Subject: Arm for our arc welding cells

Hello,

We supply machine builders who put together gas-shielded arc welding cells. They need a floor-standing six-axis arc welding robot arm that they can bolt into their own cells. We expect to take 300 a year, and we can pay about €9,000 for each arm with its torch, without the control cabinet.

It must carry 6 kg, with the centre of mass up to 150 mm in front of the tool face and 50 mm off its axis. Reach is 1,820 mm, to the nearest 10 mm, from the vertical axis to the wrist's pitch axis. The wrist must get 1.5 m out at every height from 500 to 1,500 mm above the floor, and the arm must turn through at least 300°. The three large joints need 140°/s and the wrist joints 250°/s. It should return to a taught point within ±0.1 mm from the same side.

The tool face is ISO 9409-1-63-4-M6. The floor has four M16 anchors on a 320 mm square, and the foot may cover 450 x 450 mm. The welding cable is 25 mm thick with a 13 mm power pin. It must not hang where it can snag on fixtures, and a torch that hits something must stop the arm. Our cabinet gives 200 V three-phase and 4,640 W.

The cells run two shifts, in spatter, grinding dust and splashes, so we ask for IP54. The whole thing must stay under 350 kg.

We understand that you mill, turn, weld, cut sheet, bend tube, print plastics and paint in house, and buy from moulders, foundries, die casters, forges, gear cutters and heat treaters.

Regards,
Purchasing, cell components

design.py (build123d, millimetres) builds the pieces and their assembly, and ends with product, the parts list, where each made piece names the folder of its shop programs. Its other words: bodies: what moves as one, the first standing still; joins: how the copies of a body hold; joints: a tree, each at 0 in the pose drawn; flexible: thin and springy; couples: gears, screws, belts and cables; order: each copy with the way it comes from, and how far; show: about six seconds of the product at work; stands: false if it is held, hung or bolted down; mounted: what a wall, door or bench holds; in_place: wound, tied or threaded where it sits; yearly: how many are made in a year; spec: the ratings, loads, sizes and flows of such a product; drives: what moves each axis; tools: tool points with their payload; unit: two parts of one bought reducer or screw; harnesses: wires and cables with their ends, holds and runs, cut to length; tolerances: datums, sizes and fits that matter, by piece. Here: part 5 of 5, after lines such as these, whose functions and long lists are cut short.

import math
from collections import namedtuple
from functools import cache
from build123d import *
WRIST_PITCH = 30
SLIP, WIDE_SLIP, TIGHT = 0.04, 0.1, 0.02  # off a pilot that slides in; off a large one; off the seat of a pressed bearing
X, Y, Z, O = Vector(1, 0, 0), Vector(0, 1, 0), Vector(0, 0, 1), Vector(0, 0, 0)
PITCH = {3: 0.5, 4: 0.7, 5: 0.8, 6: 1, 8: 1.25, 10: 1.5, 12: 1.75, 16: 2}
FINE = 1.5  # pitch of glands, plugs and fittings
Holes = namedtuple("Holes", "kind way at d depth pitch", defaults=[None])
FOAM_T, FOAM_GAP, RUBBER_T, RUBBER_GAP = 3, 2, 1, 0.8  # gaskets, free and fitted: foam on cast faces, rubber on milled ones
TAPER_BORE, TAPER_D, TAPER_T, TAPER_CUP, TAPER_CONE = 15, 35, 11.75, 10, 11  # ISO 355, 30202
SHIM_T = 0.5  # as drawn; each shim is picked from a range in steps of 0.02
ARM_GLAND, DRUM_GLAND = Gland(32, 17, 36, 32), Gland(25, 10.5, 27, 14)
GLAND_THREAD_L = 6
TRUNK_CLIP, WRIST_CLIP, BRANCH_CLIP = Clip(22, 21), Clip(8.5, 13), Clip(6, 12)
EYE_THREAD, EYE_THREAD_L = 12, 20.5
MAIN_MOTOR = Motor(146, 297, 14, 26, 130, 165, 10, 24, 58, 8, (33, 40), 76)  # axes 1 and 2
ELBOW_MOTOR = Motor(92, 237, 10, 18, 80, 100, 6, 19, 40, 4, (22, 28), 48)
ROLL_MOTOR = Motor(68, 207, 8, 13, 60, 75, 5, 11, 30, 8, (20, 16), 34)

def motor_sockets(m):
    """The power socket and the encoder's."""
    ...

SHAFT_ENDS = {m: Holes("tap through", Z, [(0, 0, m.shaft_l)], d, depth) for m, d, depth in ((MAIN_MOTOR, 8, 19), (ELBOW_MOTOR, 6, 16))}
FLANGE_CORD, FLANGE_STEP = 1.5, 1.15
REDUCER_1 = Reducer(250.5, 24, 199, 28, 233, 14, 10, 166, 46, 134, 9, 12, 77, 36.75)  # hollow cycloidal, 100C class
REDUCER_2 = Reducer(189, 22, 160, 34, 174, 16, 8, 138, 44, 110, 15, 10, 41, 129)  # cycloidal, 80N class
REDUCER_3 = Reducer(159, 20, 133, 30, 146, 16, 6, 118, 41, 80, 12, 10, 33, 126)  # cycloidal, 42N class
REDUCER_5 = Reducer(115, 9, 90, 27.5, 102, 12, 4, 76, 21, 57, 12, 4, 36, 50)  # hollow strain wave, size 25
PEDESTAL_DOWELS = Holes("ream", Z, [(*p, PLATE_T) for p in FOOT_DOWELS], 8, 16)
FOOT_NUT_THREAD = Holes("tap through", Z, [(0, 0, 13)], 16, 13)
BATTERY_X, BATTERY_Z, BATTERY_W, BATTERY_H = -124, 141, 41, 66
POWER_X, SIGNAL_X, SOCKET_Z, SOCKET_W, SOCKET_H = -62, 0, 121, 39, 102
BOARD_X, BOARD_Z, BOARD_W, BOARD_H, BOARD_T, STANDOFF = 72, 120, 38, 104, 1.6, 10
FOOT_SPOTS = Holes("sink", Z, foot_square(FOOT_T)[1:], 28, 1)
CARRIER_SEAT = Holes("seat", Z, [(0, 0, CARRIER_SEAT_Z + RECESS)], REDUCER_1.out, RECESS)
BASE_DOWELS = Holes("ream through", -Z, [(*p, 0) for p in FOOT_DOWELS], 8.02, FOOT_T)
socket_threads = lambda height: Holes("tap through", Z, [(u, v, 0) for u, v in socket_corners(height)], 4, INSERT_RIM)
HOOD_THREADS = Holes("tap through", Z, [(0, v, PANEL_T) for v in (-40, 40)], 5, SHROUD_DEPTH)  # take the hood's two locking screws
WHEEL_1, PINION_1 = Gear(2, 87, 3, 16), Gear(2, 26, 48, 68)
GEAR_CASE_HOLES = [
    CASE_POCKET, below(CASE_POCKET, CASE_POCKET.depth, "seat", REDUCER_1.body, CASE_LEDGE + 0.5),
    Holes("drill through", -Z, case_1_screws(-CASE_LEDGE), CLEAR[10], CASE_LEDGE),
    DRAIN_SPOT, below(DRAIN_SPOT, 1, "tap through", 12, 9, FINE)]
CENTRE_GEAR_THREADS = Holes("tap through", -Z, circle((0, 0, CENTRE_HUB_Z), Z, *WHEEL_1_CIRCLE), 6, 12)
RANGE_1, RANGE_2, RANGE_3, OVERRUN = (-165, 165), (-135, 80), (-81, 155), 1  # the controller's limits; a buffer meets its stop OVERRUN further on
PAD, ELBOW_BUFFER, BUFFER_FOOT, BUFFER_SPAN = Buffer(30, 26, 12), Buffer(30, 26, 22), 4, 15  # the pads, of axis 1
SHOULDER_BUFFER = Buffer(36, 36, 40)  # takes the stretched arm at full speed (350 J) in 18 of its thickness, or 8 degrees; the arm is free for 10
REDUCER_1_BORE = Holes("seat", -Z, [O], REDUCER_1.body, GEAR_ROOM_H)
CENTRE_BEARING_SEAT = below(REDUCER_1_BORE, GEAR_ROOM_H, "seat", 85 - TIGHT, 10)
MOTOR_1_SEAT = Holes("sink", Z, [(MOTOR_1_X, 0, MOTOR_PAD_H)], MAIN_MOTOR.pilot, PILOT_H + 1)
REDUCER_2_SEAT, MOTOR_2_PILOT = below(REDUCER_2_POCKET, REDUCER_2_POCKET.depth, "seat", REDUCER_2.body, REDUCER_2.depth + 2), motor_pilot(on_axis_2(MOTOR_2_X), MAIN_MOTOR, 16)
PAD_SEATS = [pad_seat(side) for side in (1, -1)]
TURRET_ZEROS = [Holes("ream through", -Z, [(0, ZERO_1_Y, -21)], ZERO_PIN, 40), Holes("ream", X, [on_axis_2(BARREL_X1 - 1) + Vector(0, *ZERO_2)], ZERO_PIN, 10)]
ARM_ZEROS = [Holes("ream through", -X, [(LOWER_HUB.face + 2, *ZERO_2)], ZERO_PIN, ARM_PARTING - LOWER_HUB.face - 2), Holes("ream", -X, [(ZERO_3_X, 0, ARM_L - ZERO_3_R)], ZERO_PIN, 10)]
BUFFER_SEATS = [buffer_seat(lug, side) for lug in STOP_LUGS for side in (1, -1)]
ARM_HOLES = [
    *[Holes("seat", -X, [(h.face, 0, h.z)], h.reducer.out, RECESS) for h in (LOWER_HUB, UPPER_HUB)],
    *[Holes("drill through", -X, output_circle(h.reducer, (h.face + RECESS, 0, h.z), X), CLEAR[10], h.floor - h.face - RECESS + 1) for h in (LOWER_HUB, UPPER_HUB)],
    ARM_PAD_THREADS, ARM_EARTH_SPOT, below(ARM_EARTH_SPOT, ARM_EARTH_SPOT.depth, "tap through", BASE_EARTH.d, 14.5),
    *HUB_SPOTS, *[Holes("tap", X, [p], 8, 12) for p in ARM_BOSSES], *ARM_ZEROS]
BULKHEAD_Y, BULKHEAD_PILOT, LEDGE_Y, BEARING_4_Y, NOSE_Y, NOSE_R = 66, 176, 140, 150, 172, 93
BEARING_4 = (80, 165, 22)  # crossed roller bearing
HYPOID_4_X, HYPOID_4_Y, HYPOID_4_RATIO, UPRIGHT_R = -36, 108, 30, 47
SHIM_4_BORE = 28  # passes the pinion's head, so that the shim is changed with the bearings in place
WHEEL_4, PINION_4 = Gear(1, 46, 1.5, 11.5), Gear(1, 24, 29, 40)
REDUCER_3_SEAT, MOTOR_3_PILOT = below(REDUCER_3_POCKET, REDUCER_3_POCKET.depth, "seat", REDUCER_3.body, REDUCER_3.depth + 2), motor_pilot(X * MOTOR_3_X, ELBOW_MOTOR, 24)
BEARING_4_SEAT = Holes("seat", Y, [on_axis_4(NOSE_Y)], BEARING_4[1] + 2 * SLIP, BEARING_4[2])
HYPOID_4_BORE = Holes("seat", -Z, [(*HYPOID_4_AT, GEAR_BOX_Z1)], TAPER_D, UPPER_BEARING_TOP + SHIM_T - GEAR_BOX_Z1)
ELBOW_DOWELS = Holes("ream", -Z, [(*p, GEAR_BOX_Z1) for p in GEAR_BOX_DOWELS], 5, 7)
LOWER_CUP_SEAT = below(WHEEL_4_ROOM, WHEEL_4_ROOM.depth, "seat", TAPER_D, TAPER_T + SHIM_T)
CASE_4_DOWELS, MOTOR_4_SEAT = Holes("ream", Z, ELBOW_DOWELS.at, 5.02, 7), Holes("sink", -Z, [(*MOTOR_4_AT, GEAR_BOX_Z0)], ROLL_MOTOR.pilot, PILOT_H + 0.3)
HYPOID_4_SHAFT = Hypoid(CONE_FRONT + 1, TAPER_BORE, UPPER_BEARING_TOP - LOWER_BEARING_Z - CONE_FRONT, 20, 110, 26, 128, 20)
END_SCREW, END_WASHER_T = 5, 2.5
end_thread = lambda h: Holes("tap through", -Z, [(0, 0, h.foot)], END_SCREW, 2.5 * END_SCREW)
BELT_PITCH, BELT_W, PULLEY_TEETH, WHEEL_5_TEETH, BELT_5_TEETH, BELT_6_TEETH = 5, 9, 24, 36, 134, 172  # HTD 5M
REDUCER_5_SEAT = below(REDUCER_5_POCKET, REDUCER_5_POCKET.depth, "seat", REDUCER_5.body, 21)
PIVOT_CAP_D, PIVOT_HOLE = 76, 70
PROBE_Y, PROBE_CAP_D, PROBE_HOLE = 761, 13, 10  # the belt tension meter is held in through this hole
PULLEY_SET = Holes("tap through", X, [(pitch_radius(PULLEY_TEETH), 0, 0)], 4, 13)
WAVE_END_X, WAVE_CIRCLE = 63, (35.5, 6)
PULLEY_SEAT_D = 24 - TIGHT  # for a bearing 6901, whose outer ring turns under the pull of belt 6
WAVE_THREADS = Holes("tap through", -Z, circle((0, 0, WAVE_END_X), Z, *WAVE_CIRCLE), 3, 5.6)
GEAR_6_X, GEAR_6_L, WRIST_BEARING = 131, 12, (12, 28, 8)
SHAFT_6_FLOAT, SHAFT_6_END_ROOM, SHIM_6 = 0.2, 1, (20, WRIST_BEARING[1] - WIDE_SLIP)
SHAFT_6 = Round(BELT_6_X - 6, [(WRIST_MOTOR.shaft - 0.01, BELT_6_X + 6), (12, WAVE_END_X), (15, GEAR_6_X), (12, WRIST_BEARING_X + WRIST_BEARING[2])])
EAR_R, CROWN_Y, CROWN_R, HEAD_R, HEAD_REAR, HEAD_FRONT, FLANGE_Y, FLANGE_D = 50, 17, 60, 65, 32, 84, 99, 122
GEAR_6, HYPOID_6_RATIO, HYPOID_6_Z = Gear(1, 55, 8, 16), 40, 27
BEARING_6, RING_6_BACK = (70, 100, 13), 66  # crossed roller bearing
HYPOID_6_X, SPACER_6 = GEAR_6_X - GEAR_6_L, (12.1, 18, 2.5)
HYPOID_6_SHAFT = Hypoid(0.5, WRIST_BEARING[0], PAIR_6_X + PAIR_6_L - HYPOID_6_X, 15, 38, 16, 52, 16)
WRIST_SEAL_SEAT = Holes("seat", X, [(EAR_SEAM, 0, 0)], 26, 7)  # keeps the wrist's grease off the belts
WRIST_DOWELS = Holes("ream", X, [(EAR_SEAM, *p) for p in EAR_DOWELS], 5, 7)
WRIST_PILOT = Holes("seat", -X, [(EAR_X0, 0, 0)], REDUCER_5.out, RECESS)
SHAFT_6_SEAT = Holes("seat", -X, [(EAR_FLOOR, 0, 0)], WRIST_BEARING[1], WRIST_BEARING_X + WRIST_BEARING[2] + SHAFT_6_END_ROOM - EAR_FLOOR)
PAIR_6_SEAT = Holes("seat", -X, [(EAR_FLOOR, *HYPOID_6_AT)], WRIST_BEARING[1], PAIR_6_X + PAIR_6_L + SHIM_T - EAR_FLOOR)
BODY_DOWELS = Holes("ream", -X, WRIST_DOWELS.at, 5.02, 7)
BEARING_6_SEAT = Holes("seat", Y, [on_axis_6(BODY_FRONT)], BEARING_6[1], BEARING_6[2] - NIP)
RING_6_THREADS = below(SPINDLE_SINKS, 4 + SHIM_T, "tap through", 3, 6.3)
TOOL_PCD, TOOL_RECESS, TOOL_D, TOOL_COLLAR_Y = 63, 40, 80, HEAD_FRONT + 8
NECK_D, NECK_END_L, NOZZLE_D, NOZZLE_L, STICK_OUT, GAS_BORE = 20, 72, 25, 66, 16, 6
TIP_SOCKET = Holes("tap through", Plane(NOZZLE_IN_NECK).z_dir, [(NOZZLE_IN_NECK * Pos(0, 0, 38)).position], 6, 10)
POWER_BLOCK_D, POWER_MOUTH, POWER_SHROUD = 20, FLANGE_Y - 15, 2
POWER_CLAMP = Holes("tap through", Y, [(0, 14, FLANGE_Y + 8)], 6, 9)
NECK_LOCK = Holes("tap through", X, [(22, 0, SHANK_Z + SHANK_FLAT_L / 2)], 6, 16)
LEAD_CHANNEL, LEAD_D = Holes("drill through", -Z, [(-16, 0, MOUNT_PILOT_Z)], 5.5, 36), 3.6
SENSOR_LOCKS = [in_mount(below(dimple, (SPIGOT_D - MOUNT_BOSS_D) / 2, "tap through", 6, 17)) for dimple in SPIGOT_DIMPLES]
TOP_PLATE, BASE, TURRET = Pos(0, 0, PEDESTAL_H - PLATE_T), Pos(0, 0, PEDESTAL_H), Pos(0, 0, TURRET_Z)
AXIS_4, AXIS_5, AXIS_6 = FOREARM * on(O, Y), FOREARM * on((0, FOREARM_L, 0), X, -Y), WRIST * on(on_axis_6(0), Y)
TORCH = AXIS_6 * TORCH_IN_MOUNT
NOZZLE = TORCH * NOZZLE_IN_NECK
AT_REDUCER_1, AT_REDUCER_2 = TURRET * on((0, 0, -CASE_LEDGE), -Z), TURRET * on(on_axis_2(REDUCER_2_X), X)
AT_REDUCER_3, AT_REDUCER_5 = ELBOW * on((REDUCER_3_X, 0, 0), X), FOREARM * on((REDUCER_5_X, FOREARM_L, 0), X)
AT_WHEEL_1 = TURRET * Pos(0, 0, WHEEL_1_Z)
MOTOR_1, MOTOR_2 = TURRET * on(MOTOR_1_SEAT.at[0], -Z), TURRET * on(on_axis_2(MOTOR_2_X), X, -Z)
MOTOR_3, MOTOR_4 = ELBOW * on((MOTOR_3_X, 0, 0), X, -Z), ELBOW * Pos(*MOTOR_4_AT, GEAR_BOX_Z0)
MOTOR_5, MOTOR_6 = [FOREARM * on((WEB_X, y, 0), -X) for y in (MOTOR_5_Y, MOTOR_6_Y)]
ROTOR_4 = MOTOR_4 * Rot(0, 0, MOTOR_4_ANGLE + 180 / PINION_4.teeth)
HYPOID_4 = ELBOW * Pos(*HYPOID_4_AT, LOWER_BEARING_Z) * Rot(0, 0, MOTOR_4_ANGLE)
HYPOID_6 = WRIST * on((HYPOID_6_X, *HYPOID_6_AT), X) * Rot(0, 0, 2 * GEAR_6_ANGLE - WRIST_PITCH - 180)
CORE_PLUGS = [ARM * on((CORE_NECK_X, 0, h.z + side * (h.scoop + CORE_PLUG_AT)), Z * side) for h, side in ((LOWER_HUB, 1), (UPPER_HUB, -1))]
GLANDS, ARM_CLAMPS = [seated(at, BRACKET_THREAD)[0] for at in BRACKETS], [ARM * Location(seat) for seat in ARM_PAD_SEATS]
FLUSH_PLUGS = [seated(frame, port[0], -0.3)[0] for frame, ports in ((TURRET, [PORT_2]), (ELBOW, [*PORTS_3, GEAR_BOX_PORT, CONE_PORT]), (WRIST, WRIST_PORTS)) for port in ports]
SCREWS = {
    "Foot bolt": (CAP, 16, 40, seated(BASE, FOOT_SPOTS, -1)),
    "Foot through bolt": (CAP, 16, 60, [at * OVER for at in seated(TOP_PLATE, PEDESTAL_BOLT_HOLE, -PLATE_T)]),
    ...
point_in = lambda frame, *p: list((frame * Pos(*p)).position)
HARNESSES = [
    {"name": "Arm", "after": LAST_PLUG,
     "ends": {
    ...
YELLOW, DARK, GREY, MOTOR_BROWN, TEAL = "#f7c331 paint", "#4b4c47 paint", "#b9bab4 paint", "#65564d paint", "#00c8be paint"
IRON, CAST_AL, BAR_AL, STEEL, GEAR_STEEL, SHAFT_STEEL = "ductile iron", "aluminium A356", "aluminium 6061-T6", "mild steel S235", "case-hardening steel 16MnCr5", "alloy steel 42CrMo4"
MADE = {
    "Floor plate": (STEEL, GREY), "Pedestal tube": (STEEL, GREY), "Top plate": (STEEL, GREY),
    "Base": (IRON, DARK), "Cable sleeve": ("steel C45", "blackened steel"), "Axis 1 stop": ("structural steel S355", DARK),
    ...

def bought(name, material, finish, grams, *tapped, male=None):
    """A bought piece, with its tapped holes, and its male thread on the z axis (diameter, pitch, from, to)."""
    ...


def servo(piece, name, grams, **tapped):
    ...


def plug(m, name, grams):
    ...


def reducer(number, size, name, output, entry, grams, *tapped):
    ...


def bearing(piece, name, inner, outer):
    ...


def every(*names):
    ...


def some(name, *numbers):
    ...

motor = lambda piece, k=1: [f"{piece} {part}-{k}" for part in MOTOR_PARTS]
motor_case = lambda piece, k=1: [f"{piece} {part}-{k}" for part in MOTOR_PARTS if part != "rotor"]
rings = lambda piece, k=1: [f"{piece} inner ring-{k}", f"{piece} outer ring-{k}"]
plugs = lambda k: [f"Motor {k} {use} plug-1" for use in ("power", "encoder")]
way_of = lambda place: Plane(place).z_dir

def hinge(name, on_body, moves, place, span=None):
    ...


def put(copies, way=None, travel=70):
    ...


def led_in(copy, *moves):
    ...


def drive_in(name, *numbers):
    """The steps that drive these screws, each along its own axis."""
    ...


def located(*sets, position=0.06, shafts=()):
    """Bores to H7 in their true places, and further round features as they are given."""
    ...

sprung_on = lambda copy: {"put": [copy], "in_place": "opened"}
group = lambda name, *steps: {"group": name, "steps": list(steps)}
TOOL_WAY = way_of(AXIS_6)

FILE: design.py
ARM_BUFFERS = some("Shoulder stop buffer", 1, 2) + some("Stop buffer", 1, 2)
HYPOID_4_SET, HYPOID_6_SET = "hypoid reducer gear set, lapped pair, 2 to 60 teeth, 30 to 1, 60 N m", "hypoid reducer gear set, lapped pair, 1 to 40 teeth, 40 to 1, 25 N m"
TORCH_MOUNT = "insulating torch mount, ISO 9409-1-63-4-M6, angled, with a socket for the 13 mm power pin of a 350 A cable"
ROLLER_4, ROLLER_6 = "bolted crossed roller bearing 80 x 165 x 22, sealed, static 50.9 kN", "crossed roller bearing 70 x 100 x 13, sealed, static 27.7 kN"

product = {
    "name": "Six-axis arc welding robot arm on a pedestal",
    "yearly": 300,
    "pieces": {
        **{name: {"folder": name.lower().replace(" ", "_"), "material": material, "finish": finish} for name, (material, finish) in MADE.items()},
        **{name: {"bought": f"{standard} M{d}x{length}", "finish": YELLOW if name in ("Drum cover screw", "Belt cover screw, thread lock") else "blackened steel"} for name, (standard, d, length, _) in SCREWS.items()},
        **servo("Main motor", "2 kW, 9.55 N m, peak 28.6 N m, to 4000 rpm, 11 A, shaft seal, 24 V brake 16 N m", 12000, stator=[motor_sockets(MAIN_MOTOR)], rotor=[SHAFT_ENDS[MAIN_MOTOR]]),
        **servo("Motor 3", "1 kW, 3.18 N m, peak 9.55 N m, to 5000 rpm, 5.5 A, shaft seal, 24 V brake 4 N m", 4600, stator=[motor_sockets(ELBOW_MOTOR)], rotor=[SHAFT_ENDS[ELBOW_MOTOR]]),
        **servo("Motor 4", "400 W, 1.27 N m, peak 3.8 N m, to 5000 rpm, 2.6 A, shaft seal, 24 V brake 1.5 N m", 2100, stator=[motor_sockets(ROLL_MOTOR)]),
        **servo("Wrist motor", "200 W, 0.64 N m, peak 1.9 N m, to 5000 rpm, 1.5 A, 24 V brake 1.3 N m", 1100),
        **reducer(1, REDUCER_1, "cycloidal reducer, hollow, 100C class, 36.75 to 1, 980 N m, main bearings 2450 N m, 4900 in an emergency stop", "carrier", "centre gear", 19500, CENTRE_GEAR_THREADS),
        **reducer(2, REDUCER_2, "cycloidal reducer, 80N class, 129 to 1, 784 N m, main bearings 2150 N m", "output", "input gear", 9300),
        **reducer(3, REDUCER_3, "cycloidal reducer, 42N class, 126 to 1, 412 N m, main bearings 1660 N m", "output", "input gear", 6300),
        **reducer(5, REDUCER_5, "strain wave reducer, hollow unit 25, 50 to 1, 39 N m, bore 29, piloted output", "output", "wave generator", 2050, WAVE_THREADS),
        "Hypoid 4 pinion": bought(HYPOID_4_SET, "alloy steel", "ground steel", 245, end_thread(HYPOID_4_SHAFT)), "Hypoid 4 ring gear": bought(HYPOID_4_SET, "alloy steel", "ground steel", 930),
        "Hypoid 6 pinion": bought(HYPOID_6_SET, "alloy steel", "ground steel", 54, end_thread(HYPOID_6_SHAFT)), "Hypoid 6 ring gear": bought(HYPOID_6_SET, "alloy steel", "ground steel", 270, RING_6_THREADS),
        "Axis 4 bearing outer ring": bought(ROLLER_4, "bearing steel", "ground steel", 1479), "Axis 4 bearing inner ring": bought(ROLLER_4, "bearing steel", "ground steel", 1121),
        "Axis 6 bearing outer ring": bought(ROLLER_6, "bearing steel", "ground steel", 200), "Axis 6 bearing inner ring": bought(ROLLER_6, "bearing steel", "ground steel", 150),
        **{f"Centre bearing {ring} ring": bought("ball bearing 6813-2RS, 65 x 85 x 10", "bearing steel", "ground steel", grams) for ring, grams in (("inner", 50), ("outer", 80))},
        **{f"Pinion bearing {ring} ring": bought("taper roller bearing 30202, 15 x 35 x 11.75, dynamic 15.8 kN, static 14.5 kN", "bearing steel", "ground steel", grams) for ring, grams in (("inner", 34), ("outer", 18))},
        **{f"Hypoid 6 bearing {ring} ring": bought("angular contact ball bearing 7001 A, 30 degrees, 12 x 28 x 8, ground for pairing with light preload, dynamic 5.8 kN, static 2.98 kN", "bearing steel", "ground steel", grams) for ring, grams in (("inner", 7), ("outer", 14))},
        **bearing("Wrist bearing", "ball bearing 6001-2RS, 12 x 28 x 8", 12, 10), **bearing("Pulley bearing", "ball bearing 6901-2RS C3, 12 x 24 x 6", 3, 8),
        "Wrist bearing shim": bought(f"shim ring DIN 988 20 x 28, pack picked at assembly for {SHAFT_6_FLOAT} of end float", "steel", "bright steel", 1.9),
        **{f"Hypoid {k} shim": bought(f"shim ring {size} x {SHIM_T}, thickness picked at assembly", "steel", "bright steel", grams) for k, size, grams in ((4, f"for bearing cups {SHIM_4_BORE} x {TAPER_D}", 1.4), (6, "DIN 988 20 x 28", 1.2))},
        **{f"Hypoid {k} washer": bought(f"shaft end washer {h.washer} x {END_WASHER_T}, hardened, countersunk for M{END_SCREW}", "steel", "blackened steel", grams) for k, h, grams in ((4, HYPOID_4_SHAFT, 5), (6, HYPOID_6_SHAFT, 3))},
        "Hypoid 6 spacer": bought(f"spacer ring 12 x 18 x {SPACER_6[2]}, hardened, faces ground", "steel", "ground steel", 2.7),
        "Nose seal": bought("shaft seal 110 x 135 x 8 NBR", "rubber NBR", "black rubber", 45), "Flange seal": bought("shaft seal 80 x 90 x 4 FKM", "rubber FKM", "#54473f rubber", 8),
        "Axis 6 O-ring": bought(f"O-ring {BEARING_6[1]} x {FLANGE_CORD} NBR", "rubber NBR", "black rubber", 1),
        "Sleeve seal": bought("shaft seal 56 x 80 x 8 NBR", "rubber NBR", "black rubber", 18), "Hollow shaft seal": bought("shaft seal 85 x 100 x 9 NBR", "rubber NBR", "black rubber", 30),
        "Spindle seal": bought("shaft seal 60 x 75 x 6 FKM", "rubber FKM", "#54473f rubber", 16), "Bulkhead O-ring": bought("O-ring 171 x 2.5 NBR", "rubber NBR", "black rubber", 3),
        "Wrist shaft seal": bought("shaft seal 15 x 26 x 7 NBR", "rubber NBR", "black rubber", 4),
        **{f"{piece} O-ring": bought(f"O-ring {m.pilot} x {FLANGE_CORD} NBR", "rubber NBR", "black rubber", 1) for piece, m in (("Main motor", MAIN_MOTOR), ("Motor 3", ELBOW_MOTOR), ("Motor 4", ROLL_MOTOR))},
        "Flush grease plug": bought("taper screw plug DIN906 M8x1, sealant on the thread", "steel", YELLOW, 3, male=(8, 1, 0, -8)),
        "Timing pulley": bought("timing pulley HTD 5M, 24 teeth, 9 mm belt, bore 11, keyway", "aluminium", "aluminium", 32, PULLEY_SET),
        **{f"Axis {k} belt": {**bought(f"timing belt HTD 5M, 9 wide, endless, {teeth * BELT_PITCH} long, {teeth} teeth", "rubber", "black rubber", 24), "flexible": True} for k, teeth in ((5, BELT_5_TEETH), (6, BELT_6_TEETH))},
        **{f"Key {w}x{length}": bought(f"parallel key DIN 6885 A {w} x {min(w, 7)} x {length}", "steel", "bright steel", round(w * w * length / 140)) for w, length in ((8, 40), (6, 28), (5, 16), (4, 25), (4, 16), (4, 10))},
        "Fillet weld": bought("MAG filler wire G3Si1, 1.2 mm, as laid in the seam", STEEL, GREY, 400),
        "Pinion washer": bought("large washer ISO 7094 M8", "steel", "zinc steel", 13),
        "Foot nut": bought("square nut DIN 557 M16, class 8", "steel", "blackened steel", 38, FOOT_NUT_THREAD),
        "Foot diamond pin": bought("diamond locating pin 8 x 30, shank p6, hardened", "steel", "ground steel", 10),
        "Case diamond pin": bought("diamond locating pin 5 x 12, shank p6, hardened", "steel", "ground steel", 1.6),
        "Foot dowel": {"bought": "ISO2338 8x30"}, "Lock nut": {"bought": "ISO4035 M12x1"}, "Case dowel": {"bought": "ISO2338 5x12"}, "Tool dowel": {"bought": "ISO2338 6x12"},
        **{name: bought(f"stop buffer {size.length} x {size.width} x {size.thick}, hard polyurethane on a steel foot", "polyurethane", "#8d8d88 plastic", grams)
           for name, size, grams in (("Shoulder stop buffer", SHOULDER_BUFFER, 88), ("Stop buffer", ELBOW_BUFFER, 35), ("Stop pad", PAD, 27))},
        "Lifting eye": bought(f"eye bolt DIN 580 M{EYE_THREAD}, 340 kg, 240 kg at 45 degrees", "steel", YELLOW, 160, male=(EYE_THREAD, PITCH[EYE_THREAD], 0, -EYE_THREAD_L)),
        "Grease plug": bought("screw plug DIN 908 M12x1.5 with seal", "steel", "zinc steel", 11, male=(12, FINE, 0, -8)),
        "Breather": bought("membrane vent plug M12x1.5, IP67", "stainless steel", "bright steel", 15, male=(12, FINE, 0, -8)),
        "Earth stud": bought("earth terminal, bulkhead M12x1, stud M6 with nut", "brass", "#ccd3e6 nickel", 35, male=(12, 1, 0, -11)),
        "Gas fitting": bought("push-in bulkhead fitting M12x1, inlet for purge air from a 6 mm hose", "brass", "#f2f2f2 nickel", 45, male=(12, 1, 0, -11)),
        "Power socket": bought("heavy-duty panel socket, recessed, coded, screw lock, 40 crimp contacts, 500 V 16 A, brass inserts M4", "PC", "#55564f plastic", 140, socket_threads(SOCKET_H), HOOD_THREADS),
        "Signal socket": bought("heavy-duty panel socket, recessed, coded, screw lock, 18 crimp contacts, 250 V 10 A, brass inserts M4", "PC", "#55564f plastic", 120, socket_threads(SOCKET_H), HOOD_THREADS),
        **{f"{unit} seal": bought(f"flat seal NBR, {RUBBER_T} thick, supplied with the {unit.lower()}", "rubber NBR", "black rubber", 0.6) for unit in ("Socket", "Battery box", "Battery lid")},
        "Battery box": bought("panel battery box, 3 x AA in parallel, each behind its own diode, with leads, brass inserts M4", "ABS", "black plastic", 70, socket_threads(BATTERY_H)),
        "Battery lid": {**bought("snap-in lid of the battery box", "ABS", "#262722 plastic", 4), "flexible": True},
        "Encoder cell": bought("lithium thionyl chloride cell ER14505, 3.6 V 2.4 Ah", "steel", "#5a3d9c plastic", 18),
        "Standoff": bought("hexagon standoff M3 x 10, tapped through", "brass", "brass", 2, Holes("tap", Z, [(0, 0, STANDOFF)], 3, STANDOFF)),
        **{f"{name} clip": bought(f"cushioned P-clip {size.bore}, M5", "steel", "zinc steel", grams) for name, size, grams in (("Trunk", TRUNK_CLIP, 15), ("Wrist harness", WRIST_CLIP, 7), ("Branch", BRANCH_CLIP, 5))},
        "Arm cable gland": bought("split cable gland M32x1.5 with slit insert and bell mouth", "PA6", "black plastic", 28, male=(ARM_GLAND.thread, FINE, 0, -GLAND_THREAD_L)),
        "Harness clamp": bought("two-piece cable clamp 17 with bell mouths and steel bushes for M5", "PA6-GF30", "black plastic", 80),
        "Earth washer": bought("toothed lock washer DIN 6798 A 6.4", "steel", "zinc steel", 0.3),
        "Drum cable gland": bought("split cable gland M25x1.5, slit multi-hole insert for 3 cables, IP65", "PA6", "black plastic", 12, male=(DRUM_GLAND.thread, FINE, 0, -GLAND_THREAD_L)),
        "Cable entry": bought("split cable entry plate with gasket and slit grommets for 12 cables, IP54", "PA6", "black plastic", 55),
        "Power plug": plug(MAIN_MOTOR, "angled motor plug, 6 poles, 600 V 30 A", 110), "Encoder plug": plug(MAIN_MOTOR, "angled encoder plug, 8 poles, screened", 110),
        "Motor 3 power plug": plug(ELBOW_MOTOR, "straight plug M17, 6 poles, 600 V 14 A", 40), "Motor 3 encoder plug": plug(ELBOW_MOTOR, "straight signal plug M17, 8 poles, screened", 40),
        "Motor 4 power plug": plug(ROLL_MOTOR, "straight plug M12, M-coded, 6 poles, 630 V 8 A", 20), "Motor 4 encoder plug": plug(ROLL_MOTOR, "straight signal plug M12, A-coded, 8 poles, screened", 20),
        **{f"{name} cap": {**bought(f"snap-in hole plug {hole}", "PA6", "#fffbc8 plastic", grams), "flexible": True} for name, hole, grams in (("Pivot", PIVOT_HOLE, 8), ("Probe", PROBE_HOLE, 0.4))},
        "Torch mount": bought(TORCH_MOUNT, "bakelite", TEAL, 230, *SENSOR_LOCKS), "Torch power block": bought(TORCH_MOUNT, "brass", "brass", 80, POWER_CLAMP),
        "Lead grommet": bought(f"push-in cable grommet for a {LEAD_CHANNEL.d} hole, silicone", "silicone", "black rubber", 0.3), "Sensor dowel": {"bought": "ISO2338 4x12"},
        "Shock sensor": bought("torch shock sensor with neck clamp; current, gas and wire through an insulated tube in its centre", "aluminium", TEAL, 850, NECK_LOCK),
        "Torch neck": bought("MIG swan neck 350 A with keyed shank, liner and gas diffuser", "copper", TEAL, 380, TIP_SOCKET),
        "Contact tip": bought("contact tip M6, 1.2 mm, with the wire's end", "copper", "copper", 12, male=(6, PITCH[6], 38, 31)), "Gas nozzle": bought("push-on gas nozzle 16 mm", "copper", TEAL, 95),
    },
    "bodies": {
        "base": ["Base-1"],
        "turret": [*every("Turret", "Axis 1 gear case", "Reducer 1 case", "Reducer 1 O-ring", "Case 1 screw", "Sleeve seal", "Centre bearing outer ring", "Lifting eye", "Motor 1 screw", "Motor 2 screw", "Reducer 2 case", "Reducer 2 O-ring", "Case 2 screw"),
                   *motor_case("Main motor", 1), *motor_case("Main motor", 2), *some("Grease plug", 1, 2, 3), *some("Power plug", 1, 2), *some("Encoder plug", 1, 2),
                   *some("Main motor O-ring", 1, 2), *some("Stop pad", 1, 2), *every("Pad screw", "Cable entry", "Cable entry screw"), "Flush grease plug-1", "Trunk clip-2", "Clip screw-2", "Harness bracket-1", *some("Bracket screw", 1, 2), "Arm cable gland-1"],
        "centre gear": every("Reducer 1 centre gear", "Axis 1 gear", "Wheel 1 screw, thread lock", "Centre bearing inner ring"),
        "rotor 1": every("Main motor rotor", "Key 8x40", "Axis 1 pinion", "Pinion washer", "Pinion screw, thread lock"),
        "rotor 2": ["Main motor rotor-2", "Key 8x40-2", "Reducer 2 input gear-1", "Input 2 screw, thread lock-1"],
        "lower arm": [*every("Lower arm", "Reducer 2 output", "Reducer 3 output", "Hub 2 screw", "Hub 3 screw", "Buffer screw", "Harness clamp screw"), "Earth screw-5", "Earth washer-5", *ARM_BUFFERS, *some("Core plug", 1, 2), *some("Harness clamp", 1, 2)],

        "elbow": [*every("Elbow housing", "Reducer 3 case", "Reducer 3 O-ring", "Case 3 screw", "Motor 3 screw", "Motor 4 screw", "Axis 4 gear case", "Gear case screw", "Axis 4 bearing outer ring", "Bearing 4 screw",
                         "Seal bulkhead", "Bulkhead O-ring", "Bulkhead screw", "Hollow shaft seal", "Drum cable gland", "Drum cover", "Drum cover screw", "Centre ring", "Centre ring screw"),
                  *motor_case("Motor 3"), *motor_case("Motor 4"), *plugs(3), *plugs(4), "Case dowel-1", "Case diamond pin-1", *some("Pinion bearing outer ring", 1, 2), *some("Hypoid 4 shim", 1, 2), "Wrist harness clip-1", "Clip screw-3",
                  *every("Motor 3 O-ring", "Motor 4 O-ring", "Nose seal"), *some("Flush grease plug", 2, 3, 4, 5), "Harness bracket-2", *some("Bracket screw", 3, 4), "Arm cable gland-2"],
        "rotor 3": every("Motor 3 rotor", "Key 6x28", "Reducer 3 input gear", "Input 3 screw, thread lock"),
        "rotor 4": [*every("Motor 4 rotor", "Key 4x16", "Axis 4 pinion"), "Set screw, thread lock-4"],
        "hypoid 4": [*every("Hypoid 4 pinion", "Key 5x16", "Axis 4 gear", "Axis 4 spacer", "Hypoid 4 washer"), "Hypoid screw, thread lock-1", *some("Pinion bearing inner ring", 1, 2)],
        "forearm": [*every("Forearm", "Axis 4 bearing inner ring", "Hollow shaft", "Axis 4 gear shim", "Hypoid 4 ring gear", "Forearm screw, thread lock", "Conduit sleeve", "Harness collar", "Conduit saddle", "Saddle screw", "Motor 5 screw", "Motor 6 screw", "Motor plate screw, thread lock",
                           "Axis 5 belt", "Axis 6 belt", "Reducer 5 case", "Reducer 5 O-ring", "Case 5 screw", "Motor cover", "Motor cover screw", "Belt cover", "Cheek cover", "Belt cover screw, thread lock", "Pivot cap", "Probe cap"),
                    *motor_case("Wrist motor", 1), *motor_case("Wrist motor", 2), *some("Motor plate", 1, 2), *every("Motor cover gasket", "Belt cover gasket", "Cheek cover gasket"),
                    *some("Wrist harness clip", 2, 3), "Branch clip-1", *some("Clip screw", 4, 5, 6)],
        "rotor 5": ["Wrist motor rotor-1", "Key 4x25-1", "Timing pulley-1", "Set screw, thread lock-1"],
        "wave generator": every("Reducer 5 wave generator", "Axis 5 pulley", "Pulley 5 screw, thread lock", "Pulley bearing outer ring"),
        "rotor 6": ["Wrist motor rotor-2", "Key 4x25-2", "Timing pulley-2", "Set screw, thread lock-2"],
        "shaft 6": ["Axis 6 shaft-1", "Timing pulley-3", "Set screw, thread lock-3", *some("Key 4x10", 1, 2), "Axis 6 gear-1", "Pulley bearing inner ring-1", "Wrist bearing inner ring-1"],
        "wrist": [*every("Wrist body", "Wrist plate", "Reducer 5 output", "Wrist plate screw, thread lock", "Wrist body screw", "Axis 6 bearing outer ring", "Spindle seal", "Flange seal", "Axis 6 O-ring", "Clamp ring", "Clamp ring screw, thread lock"),
                  "Wrist bearing outer ring-1", "Wrist bearing shim-1", *some("Hypoid 6 bearing outer ring", 1, 2), *every("Hypoid 6 shim", "Bearing retainer", "Retainer screw, thread lock", "Wrist front screw"), "Case dowel-2", "Case diamond pin-2", "Wrist shaft seal-1", *some("Flush grease plug", 6, 7)],
        "hypoid 6": ["Hypoid 6 pinion-1", "Key 4x10-3", "Axis 6 gear-2", "Hypoid 6 spacer-1", "Hypoid 6 washer-1", "Hypoid screw, thread lock-2", *some("Hypoid 6 bearing inner ring", 1, 2)],
        "flange": every("Tool spindle", "Axis 6 gear shim", "Hypoid 6 ring gear", "Ring gear screw, thread lock", "Axis 6 bearing inner ring", "Tool flange", "Flange screw, thread lock", "Tool dowel", "Torch mount", "Torch screw", "Shock sensor", "Torch neck", "Contact tip", "Gas nozzle",
                        "Torch power block", "Power pin set screw", "Lead grommet", "Sensor dowel", "Torch set screw, thread lock"),
    },
    "joins": [
        ["Pedestal tube-1", "Floor plate-1", "weld"], ["Pedestal tube-1", "Top plate-1", "weld"],
        *[[f"Fillet weld-{k}", "Pedestal tube-1", "weld"] for k in (1, 2)],
        ["Pivot cap-1", "Cheek cover-1", "snap"], ["Probe cap-1", "Cheek cover-1", "snap"], ["Battery lid-1", "Battery box-1", "snap"],
        ["Conduit sleeve-1", "Forearm-1", "glue"],  # retaining compound
        *[[copy, "Lower arm-1", "glue"] for copy in some("Core plug", 1, 2)],  # bedded in sealant
        ["Panel gasket-1", "Base-1", "glue"], ["Belt cover gasket-1", "Forearm-1", "glue"], ["Cheek cover gasket-1", "Forearm-1", "glue"],  # self-adhesive backs
        *[[a, b, "press"] for a, b in [
            ("Foot dowel-1", "Top plate-1"), ("Foot diamond pin-1", "Top plate-1"), ("Cable sleeve-1", "Base-1"), ("Sleeve seal-1", "Turret-1"),
            ("Centre bearing outer ring-1", "Turret-1"), ("Centre bearing inner ring-1", "Reducer 1 centre gear-1"),
            ("Case dowel-1", "Elbow housing-1"), ("Case diamond pin-1", "Elbow housing-1"), ("Case dowel-2", "Wrist plate-1"), ("Case diamond pin-2", "Wrist plate-1"), ("Tool dowel-1", "Tool flange-1"),
            ("Nose seal-1", "Elbow housing-1"), ("Flange seal-1", "Clamp ring-1"), ("Pinion bearing inner ring-1", "Hypoid 4 pinion-1"), ("Pinion bearing inner ring-2", "Hypoid 4 pinion-1"),
            ("Hollow shaft seal-1", "Seal bulkhead-1"), ("Harness collar-1", "Hollow shaft-1"), ("Pulley bearing outer ring-1", "Axis 5 pulley-1"), ("Pulley bearing inner ring-1", "Axis 6 shaft-1"),
            ("Hypoid 6 bearing inner ring-1", "Hypoid 6 pinion-1"), ("Hypoid 6 bearing inner ring-2", "Hypoid 6 pinion-1"), ("Wrist bearing inner ring-1", "Axis 6 shaft-1"),
            ("Wrist shaft seal-1", "Wrist plate-1"), ("Spindle seal-1", "Wrist body-1"), ("Axis 6 bearing inner ring-1", "Tool spindle-1"), ("Gas nozzle-1", "Torch neck-1"), ("Lead grommet-1", "Torch mount-1")]],
        ["Sensor dowel-1", "Torch mount-1", "glue"],  # with epoxy: a press fit would strain the phenolic
    ],
    "joints": [
        hinge("axis 1", "base", "turret", TURRET, list(RANGE_1)),
        hinge("axis 2", "turret", "lower arm", AT_REDUCER_2, list(RANGE_2)),
        hinge("axis 3", "lower arm", "elbow", AT_REDUCER_3, list(RANGE_3)),
        hinge("axis 4", "elbow", "forearm", AXIS_4 * Pos(0, 0, BEARING_4_Y), [-180, 180]),
        hinge("axis 5", "forearm", "wrist", AT_REDUCER_5, [WRIST_PITCH - 130, WRIST_PITCH + 130]),
        hinge("axis 6", "wrist", "flange", AXIS_6 * Pos(0, 0, HEAD_FRONT), [-360, 360]),
        hinge("centre gear", "turret", "centre gear", AT_WHEEL_1), hinge("motor 1", "turret", "rotor 1", MOTOR_1), hinge("motor 2", "turret", "rotor 2", MOTOR_2),
        hinge("motor 3", "elbow", "rotor 3", MOTOR_3), hinge("hypoid 4", "elbow", "hypoid 4", HYPOID_4), hinge("motor 4", "elbow", "rotor 4", MOTOR_4),
        hinge("wave generator", "forearm", "wave generator", AT_REDUCER_5), hinge("motor 5", "forearm", "rotor 5", MOTOR_5),
        hinge("hypoid 6", "wrist", "hypoid 6", HYPOID_6), hinge("shaft 6", "wrist", "shaft 6", AXIS_5 * Pos(0, 0, GEAR_6_X)), hinge("motor 6", "forearm", "rotor 6", MOTOR_6),
    ],
    "couples": [
        {"follows": "centre gear", "drive": "axis 1", "ratio": -REDUCER_1.ratio, "between": ["Reducer 1 centre gear-1", "Reducer 1 carrier-1"], "unit": True},
        {"follows": "motor 1", "drive": "centre gear", "ratio": WHEEL_1.teeth / PINION_1.teeth, "between": ["Axis 1 pinion-1", "Axis 1 gear-1"]},
        {"follows": "motor 2", "drive": "axis 2", "ratio": REDUCER_2.ratio, "between": ["Reducer 2 input gear-1", "Reducer 2 output-1"], "unit": True},
        {"follows": "motor 3", "drive": "axis 3", "ratio": -REDUCER_3.ratio, "between": ["Reducer 3 input gear-1", "Reducer 3 output-1"], "unit": True},
        {"follows": "hypoid 4", "drive": "axis 4", "ratio": HYPOID_4_RATIO, "between": ["Hypoid 4 pinion-1", "Hypoid 4 ring gear-1"], "unit": True},
        {"follows": "motor 4", "drive": "hypoid 4", "ratio": -WHEEL_4.teeth / PINION_4.teeth, "between": ["Axis 4 pinion-1", "Axis 4 gear-1"]},
        {"follows": "wave generator", "drive": "axis 5", "ratio": -REDUCER_5.ratio, "between": ["Reducer 5 wave generator-1", "Reducer 5 output-1"], "unit": True},
        {"follows": "motor 5", "drive": "wave generator", "between": ["Timing pulley-1", "Axis 5 pulley-1"], "belt": "Axis 5 belt-1"},
        {"follows": "hypoid 6", "drive": "axis 6", "ratio": HYPOID_6_RATIO, "between": ["Hypoid 6 pinion-1", "Hypoid 6 ring gear-1"], "unit": True},
        {"follows": "shaft 6", "drive": "hypoid 6", "ratio": -1, "between": ["Axis 6 gear-1", "Axis 6 gear-2"]},
        {"follows": "motor 6", "drive": "shaft 6", "between": ["Timing pulley-2", "Timing pulley-3"], "belt": "Axis 6 belt-1"},  # motor 6 also follows axis 5, turn for turn
    ],
    "drives": [
        {"joint": "axis 1", "by": ["Main motor stator-1", "Main motor rotor-1"], "rated": 490, "peak": 1225, "speed": 160, "brake": True},
        {"joint": "axis 2", "by": ["Main motor stator-2", "Main motor rotor-2"], "rated": 784, "peak": 1960, "speed": 160, "brake": True},
        {"joint": "axis 3", "by": ["Motor 3 stator-1", "Motor 3 rotor-1"], "rated": 320, "peak": 960, "speed": 160, "brake": True},
        {"joint": "axis 4", "by": ["Motor 4 stator-1", "Motor 4 rotor-1"], "rated": 50, "peak": 150, "speed": 300, "brake": True},
        {"joint": "axis 5", "by": ["Wrist motor stator-1", "Wrist motor rotor-1"], "rated": 33, "peak": 95, "speed": 300, "brake": True},
        {"joint": "axis 6", "by": ["Wrist motor stator-2", "Wrist motor rotor-2"], "rated": 14, "peak": 42, "speed": 500, "brake": True, "with": "axis 5"},
    ],
    "tools": [{"on": "Tool flange-1", "at": list((AXIS_6 * Pos(0, 0, FLANGE_Y)).position), "payload_kg": 6}],
    "order": [  # the grease, and the liquid sealant on the joint faces round it, are no pieces
        put("Base-1"), put("Cable sleeve-1", Z),
        group("reducer 1", put(every("Reducer 1 case", "Reducer 1 carrier", "Reducer 1 centre gear")), sprung_on("Reducer 1 O-ring-1"), put("Axis 1 gear-1", Z), *drive_in("Wheel 1 screw, thread lock"), put(rings("Centre bearing"), Z)),
        group("turret", put("Turret-1"), put("Sleeve seal-1", -Z), put("Axis 1 gear case-1", -Z), put("@reducer 1", -Z, 130), *drive_in("Case 1 screw"),
              put("Grease plug-1", -Z), put(["Grease plug-2", "Lifting eye-1"], Z, 25), put("Grease plug-3", -X, 25),
              *[led_in(f"Stop pad-{k + 1}", seat.z_dir * 3, seat.x_dir * -50) for k, seat in enumerate(PAD_SEATS)], *drive_in("Pad screw")),
        put("@turret", Z, 160), *drive_in("Carrier 1 screw"),
        put("Panel gasket-1", -Y), put("Axis 1 stop-1", Z), *drive_in("Stop screw"), put("Breather-1", -X),
        group("motor 1", put(motor("Main motor", 1)), put("Main motor O-ring-1", -Z), put("Key 8x40-1", X), put("Axis 1 pinion-1", -Z), put("Pinion washer-1", -Z), *drive_in("Pinion screw, thread lock")),
        put("@motor 1", Z, 90), *drive_in("Motor 1 screw"),
        group("reducer 2", put(every("Reducer 2 case", "Reducer 2 output")), sprung_on("Reducer 2 O-ring-1")),
        put("@reducer 2", X, 110), *drive_in("Case 2 screw"),
        group("motor 2", put(motor("Main motor", 2)), put("Main motor O-ring-2", X), put("Key 8x40-2", -Z), put("Reducer 2 input gear-1", X), *drive_in("Input 2 screw, thread lock")),
        put("@motor 2", -X, 120), *drive_in("Motor 2 screw"),
        put("Harness bracket-1", -X, 40), *drive_in("Bracket screw", 1, 2),
        group("lower arm", put("Lower arm-1"), *[put(copy, seat.z_dir, 30) for copy, seat in zip(ARM_BUFFERS, BUFFER_SEATS)], *drive_in("Buffer screw")),
        put("@lower arm", X), *drive_in("Hub 2 screw"),
        group("reducer 3", put(every("Reducer 3 case", "Reducer 3 output")), sprung_on("Reducer 3 O-ring-1")),
        group("motor 3", put(motor("Motor 3")), put("Motor 3 O-ring-1", X), put("Key 6x28-1", -Z), put("Reducer 3 input gear-1", X), *drive_in("Input 3 screw, thread lock")),
        group("motor 4", put(motor("Motor 4")), put("Motor 4 O-ring-1", Z), put("Key 4x16-1", Plane(ROTOR_4).x_dir), put("Axis 4 pinion-1", Z), *drive_in("Set screw, thread lock", 4)),
        group("pinion shaft 4", put("Hypoid 4 pinion-1"), put(rings("Pinion bearing", 2), -Z, 110), put("Axis 4 spacer-1", -Z, 100), put("Key 5x16-1", Plane(HYPOID_4).x_dir),
              put("Axis 4 gear-1", -Z), put(rings("Pinion bearing", 1), -Z), put("Hypoid 4 washer-1", -Z), *drive_in("Hypoid screw, thread lock", 1), put("Hypoid 4 shim-2", Z)),
        group("gear case 4", put("Axis 4 gear case-1"), put("Hypoid 4 shim-1", Z)),
        group("hollow shaft", put("Hollow shaft-1"), put("Nose seal-1", Y), put(rings("Axis 4 bearing"), Y), put("Axis 4 gear shim-1", -Y, 100), put("Hypoid 4 ring gear-1", -Y, 100)),
        group("elbow", put("Elbow housing-1"), put("@reducer 3", X, 100), *drive_in("Case 3 screw"), put("@pinion shaft 4", -Z, 120), put(["Case dowel-1", "Case diamond pin-1"], -Z, 20),
              put("@gear case 4", -Z, 45), *drive_in("Gear case screw"), put("@hollow shaft", Y, 130), *drive_in("Bearing 4 screw"),
              put("@motor 4", -Z, 40), *drive_in("Motor 4 screw"), put("@motor 3", -X, 110), *drive_in("Motor 3 screw"), put("Harness bracket-2", -X, 40), *drive_in("Bracket screw", 3, 4)),
        put("@elbow", -X), *drive_in("Hub 3 screw"),
        group("forearm", put("Forearm-1"), put("Conduit saddle-1", -X, 20), *drive_in("Saddle screw")), put("@forearm", Y), *drive_in("Forearm screw, thread lock"),
        group("bulkhead", put("Seal bulkhead-1"), put("Hollow shaft seal-1", -Y), sprung_on("Bulkhead O-ring-1")), put("@bulkhead", -Y, 90), *drive_in("Bulkhead screw"),
        *[step for k in (1, 2) for step in (
            group(f"motor {k + 4}", put(motor("Wrist motor", k)), put(f"Motor plate-{k}", -X), *drive_in(f"Motor {k + 4} screw"), put(f"Key 4x25-{k}", Y, 10), put(f"Timing pulley-{k}", -X), *drive_in("Set screw, thread lock", k)),
            put(f"@motor {k + 4}", -X, 140))],
        group("reducer 5", put(every("Reducer 5 case", "Reducer 5 output", "Reducer 5 wave generator")), sprung_on("Reducer 5 O-ring-1")),
        put("@reducer 5", X), *drive_in("Case 5 screw"),
        group("pulley 5", put("Axis 5 pulley-1"), put(rings("Pulley bearing"), X)), put("@pulley 5", -X), *drive_in("Pulley 5 screw, thread lock"),
        put("Wrist plate-1", X), *drive_in("Wrist plate screw, thread lock"), put(["Case dowel-2", "Case diamond pin-2", "Wrist shaft seal-1"], X),
        group("shaft 6", put("Axis 6 shaft-1"), put("Key 4x10-2", -Y), put("Axis 6 gear-1", X), put(rings("Wrist bearing"), X)), put("@shaft 6", X, 110),
        group("pinion shaft 6", put("Hypoid 6 pinion-1"), put(rings("Hypoid 6 bearing", 2), -X), put(rings("Hypoid 6 bearing", 1), -X)),
        group("spindle", put("Tool spindle-1"), put("Axis 6 gear shim-1", -TOOL_WAY), put("Hypoid 6 ring gear-1", -TOOL_WAY), *drive_in("Ring gear screw, thread lock"), put(rings("Axis 6 bearing"), TOOL_WAY)),
        group("clamp ring", put("Clamp ring-1"), put("Flange seal-1", TOOL_WAY)),
        group("wrist", put("Wrist body-1"), put("Hypoid 6 shim-1", -X), put("@pinion shaft 6", -X), put("Bearing retainer-1", -X), *drive_in("Retainer screw, thread lock"),
              put("Hypoid 6 spacer-1", -X), led_in("Key 4x10-3", Plane(HYPOID_6).x_dir * 5, -X * 25), put("Axis 6 gear-2", -X), put("Hypoid 6 washer-1", -X), *drive_in("Hypoid screw, thread lock", 2),
              put("@spindle", TOOL_WAY), put("Spindle seal-1", -TOOL_WAY), put("Axis 6 O-ring-1", TOOL_WAY), put("@clamp ring", TOOL_WAY), *drive_in("Clamp ring screw, thread lock"), put("Wrist bearing shim-1", -X)),
        put("@wrist", X), *drive_in("Wrist body screw"), *drive_in("Wrist front screw"),
        put("Tool flange-1", TOOL_WAY), *drive_in("Flange screw, thread lock"),
        {"put": ["Axis 5 belt-1"], "in_place": "threaded"}, {"put": ["Key 4x10-1"], "path": [[0, -4, 0], [-40, 0, 0]]}, put("Timing pulley-3", -X), *drive_in("Set screw, thread lock", 3),
        {"put": ["Axis 6 belt-1"], "in_place": "threaded"}, *drive_in("Motor plate screw, thread lock"),
        *[put(f"Flush grease plug-{k}", way_of(at), 20) for k, at in enumerate(FLUSH_PLUGS, 1)],
        put(["Power plug-1", "Encoder plug-1"], -X, 20), put(["Power plug-2", "Encoder plug-2", *plugs(4)], Z, 20), put(plugs(3), X, 20),
        # both harnesses go in here, complete with their plugs, which pass axes 1 and 4 one by one; split glands, clamps and clips then close round them
        *[put(f"Arm cable gland-{k}", -X, 20) for k in range(1, len(GLANDS) + 1)], put("Drum cable gland-1", -Z, 20), led_in("Cable entry-1", Z * 24, -X * 8, -Y * 200), *drive_in("Cable entry screw"),
        put(some("Harness clamp", 1, 2), -X, 40), *drive_in("Harness clamp screw"),
        led_in("Trunk clip-1", -Y * 30, Z * 30, -Y * 330), put("Clip screw-1", -Y, 360), *[led_in(copy, -X * 14, Z * 280) for copy in ("Trunk clip-2", "Clip screw-2")],
        *[put(copy, -Y, 200) for copy in ("Wrist harness clip-1", "Clip screw-3")], put([*some("Wrist harness clip", 2, 3), "Branch clip-1"], X, 110), *drive_in("Clip screw", 4, 5, 6),
        *[led_in(f"Core plug-{k}", way_of(at) * -30, X * 110) for k, at in enumerate(CORE_PLUGS, 1)],
        put(some("Earth washer", 1, 2, 3, 4), -Y, 90), put("Earth washer-5", -X, 20), *drive_in("Earth screw"),
        group("connector plate", put("Connector plate-1"), put([*some("Socket seal", 1, 2), "Battery box seal-1"], Y), put(every("Power socket", "Signal socket", "Battery box"), Y), *drive_in("Socket screw"), put(every("Earth stud", "Gas fitting"), -Y), put(some("Lock nut", 1, 2), Y)),
        group("board", put("Board cover-1"), put(some("Standoff", 1, 2, 3, 4), Y), *drive_in("Standoff screw"), put("Encoder board-1", Y), *drive_in("Board screw")),
        put("@connector plate", -Y), put("@board", -Y), *drive_in("Panel screw"), put([*some("Encoder cell", 1, 2, 3), "Battery lid seal-1"], -Y), put("Battery lid-1", -Y),
        put("Conduit sleeve-1", -Y, 260), put("Harness collar-1", -Y, 130), put("Drum cover-1", -Y), *drive_in("Drum cover screw"), put("Centre ring-1", -Y), *drive_in("Centre ring screw"),
        put(every("Belt cover gasket", "Cheek cover gasket"), -X), put("Motor cover gasket-1", X),
        put(every("Belt cover", "Cheek cover"), -X), *drive_in("Belt cover screw, thread lock"), put(every("Pivot cap", "Probe cap"), -X), put("Motor cover-1", X), *drive_in("Motor cover screw"),
        group("torch mount", put(every("Torch mount", "Torch power block")), put("Sensor dowel-1", way_of(TORCH), 20), put("Lead grommet-1", -TOOL_WAY, 30), put("Power pin set screw-1", Plane(AXIS_6).y_dir, 45)),
        put("Tool dowel-1", TOOL_WAY), put("@torch mount", TOOL_WAY), *drive_in("Torch screw"),
        group("sensor with its lead", put("Shock sensor-1")), put("@sensor with its lead", way_of(TORCH)), put("Torch neck-1", way_of(TORCH)), *drive_in("Torch set screw, thread lock"),
        put("Contact tip-1", way_of(NOZZLE)), put("Gas nozzle-1", way_of(NOZZLE), 100),
        group("pedestal", put("Floor plate-1"), put("Pedestal tube-1", Z), put("Top plate-1", Z), {"put": some("Fillet weld", 1, 2), "in_place": "poured"},  # laid by the welder
              put(every("Foot dowel", "Foot diamond pin"), Z)),
        put("@pedestal", -Z), put("Foot nut-1", -X, 40), *drive_in("Foot through bolt"),  # the finished robot is set on it
        *[led_in(f"Foot bolt-{k}", Z * 50, X * x) for k, (x, _, _) in enumerate(FOOT_SPOTS.at, 1)],
    ],
    "show": [
        {"move": {"axis 1": -35, "axis 2": -30, "axis 3": -5, "axis 4": 25, "axis 5": 15, "axis 6": -50}, "seconds": 1.3},
        {"move": {"axis 1": 0, "axis 2": -16, "axis 3": -22, "axis 4": 0, "axis 5": 15, "axis 6": 0}, "seconds": 1.5, "steady": True},
        {"move": {"axis 1": 35, "axis 2": -30, "axis 3": -5, "axis 4": -25, "axis 5": 15, "axis 6": 50}, "seconds": 1.5, "steady": True},
        {"move": {"axis 1": 135, "axis 2": 15, "axis 3": 20, "axis 4": -120, "axis 5": 90, "axis 6": 200}, "seconds": 1.3},
        {"move": {"axis 1": 0, "axis 2": 0, "axis 3": 0, "axis 4": 0, "axis 5": 0, "axis 6": 0}, "seconds": 1.3},
    ],
    "tolerances": {
        "Base": located(BASE_DOWELS, CARRIER_SEAT), "Axis 1 gear case": located(GEAR_CASE_HOLES[1]),
        "Top plate": located(PEDESTAL_DOWELS, position=0.12),  # with the base's, the spacing strays by 0.18 at most, which the diamond pin takes up
        "Turret": located(REDUCER_1_BORE, CENTRE_BEARING_SEAT, MOTOR_1_SEAT, REDUCER_2_SEAT, MOTOR_2_PILOT[0], *TURRET_ZEROS),
        "Lower arm": located(*ARM_HOLES[:2], *ARM_ZEROS, position=0.2),  # its measured length goes into the controller, as does the forearm's
        "Elbow housing": located(REDUCER_3_SEAT, MOTOR_3_PILOT[0], BEARING_4_SEAT, HYPOID_4_BORE, ELBOW_DOWELS), "Axis 4 gear case": located(LOWER_CUP_SEAT, MOTOR_4_SEAT, CASE_4_DOWELS),
        "Forearm": located(REDUCER_5_SEAT, position=0.2, shafts=[{"at": [0, NOSE_Y - 2.5, 0], "d": BEARING_4[0] - SLIP, "size": "js7", "position": 0.2}]),
        "Tool flange": located(shafts=[{"at": [0, 0, FLANGE_Y - 3], "d": d, "size": size} for d, size in ((TOOL_D, "h8"), (TOOL_RECESS, "H7"))]),
        "Wrist plate": located(WRIST_PILOT, WRIST_SEAL_SEAT, WRIST_DOWELS), "Wrist body": located(SHAFT_6_SEAT, PAIR_6_SEAT, BEARING_6_SEAT, BODY_DOWELS),
        "Axis 5 pulley": located(shafts=[{"at": [0, 0, WAVE_END_X - 3], "d": PULLEY_SEAT_D, "size": "JS7"}]),  # as tight as N7, for a seat in aluminium
        "Axis 6 shaft": located(shafts=[{"at": [0, 0, to - 4], "d": d, "size": size, "ra": 0.4} for (d, to), size in zip(SHAFT_6.outside[1:], ([0, 0.009], "h8", [0, 0.009]))]),  # a light press under the bearings
    },
    "stands": False, "mounted": ["Floor plate-1"],  # on four M16 anchors of the site
    "harnesses": HARNESSES,
    "spec": {"grams": 272000, "volts": 200, "watts": 4640, "ip": 54,  # estimated: robot 180 kg, pedestal 90, torch 2; four fifths of the six motors' power
             "flows": [{"of": "argon", "bar": 0.5, "in": point_in(AXIS_6, 0, 0, POWER_MOUTH + 2), "out": point_in(NOZZLE, 6, 0, NOZZLE_L - 3), "bore": 2}]},
}
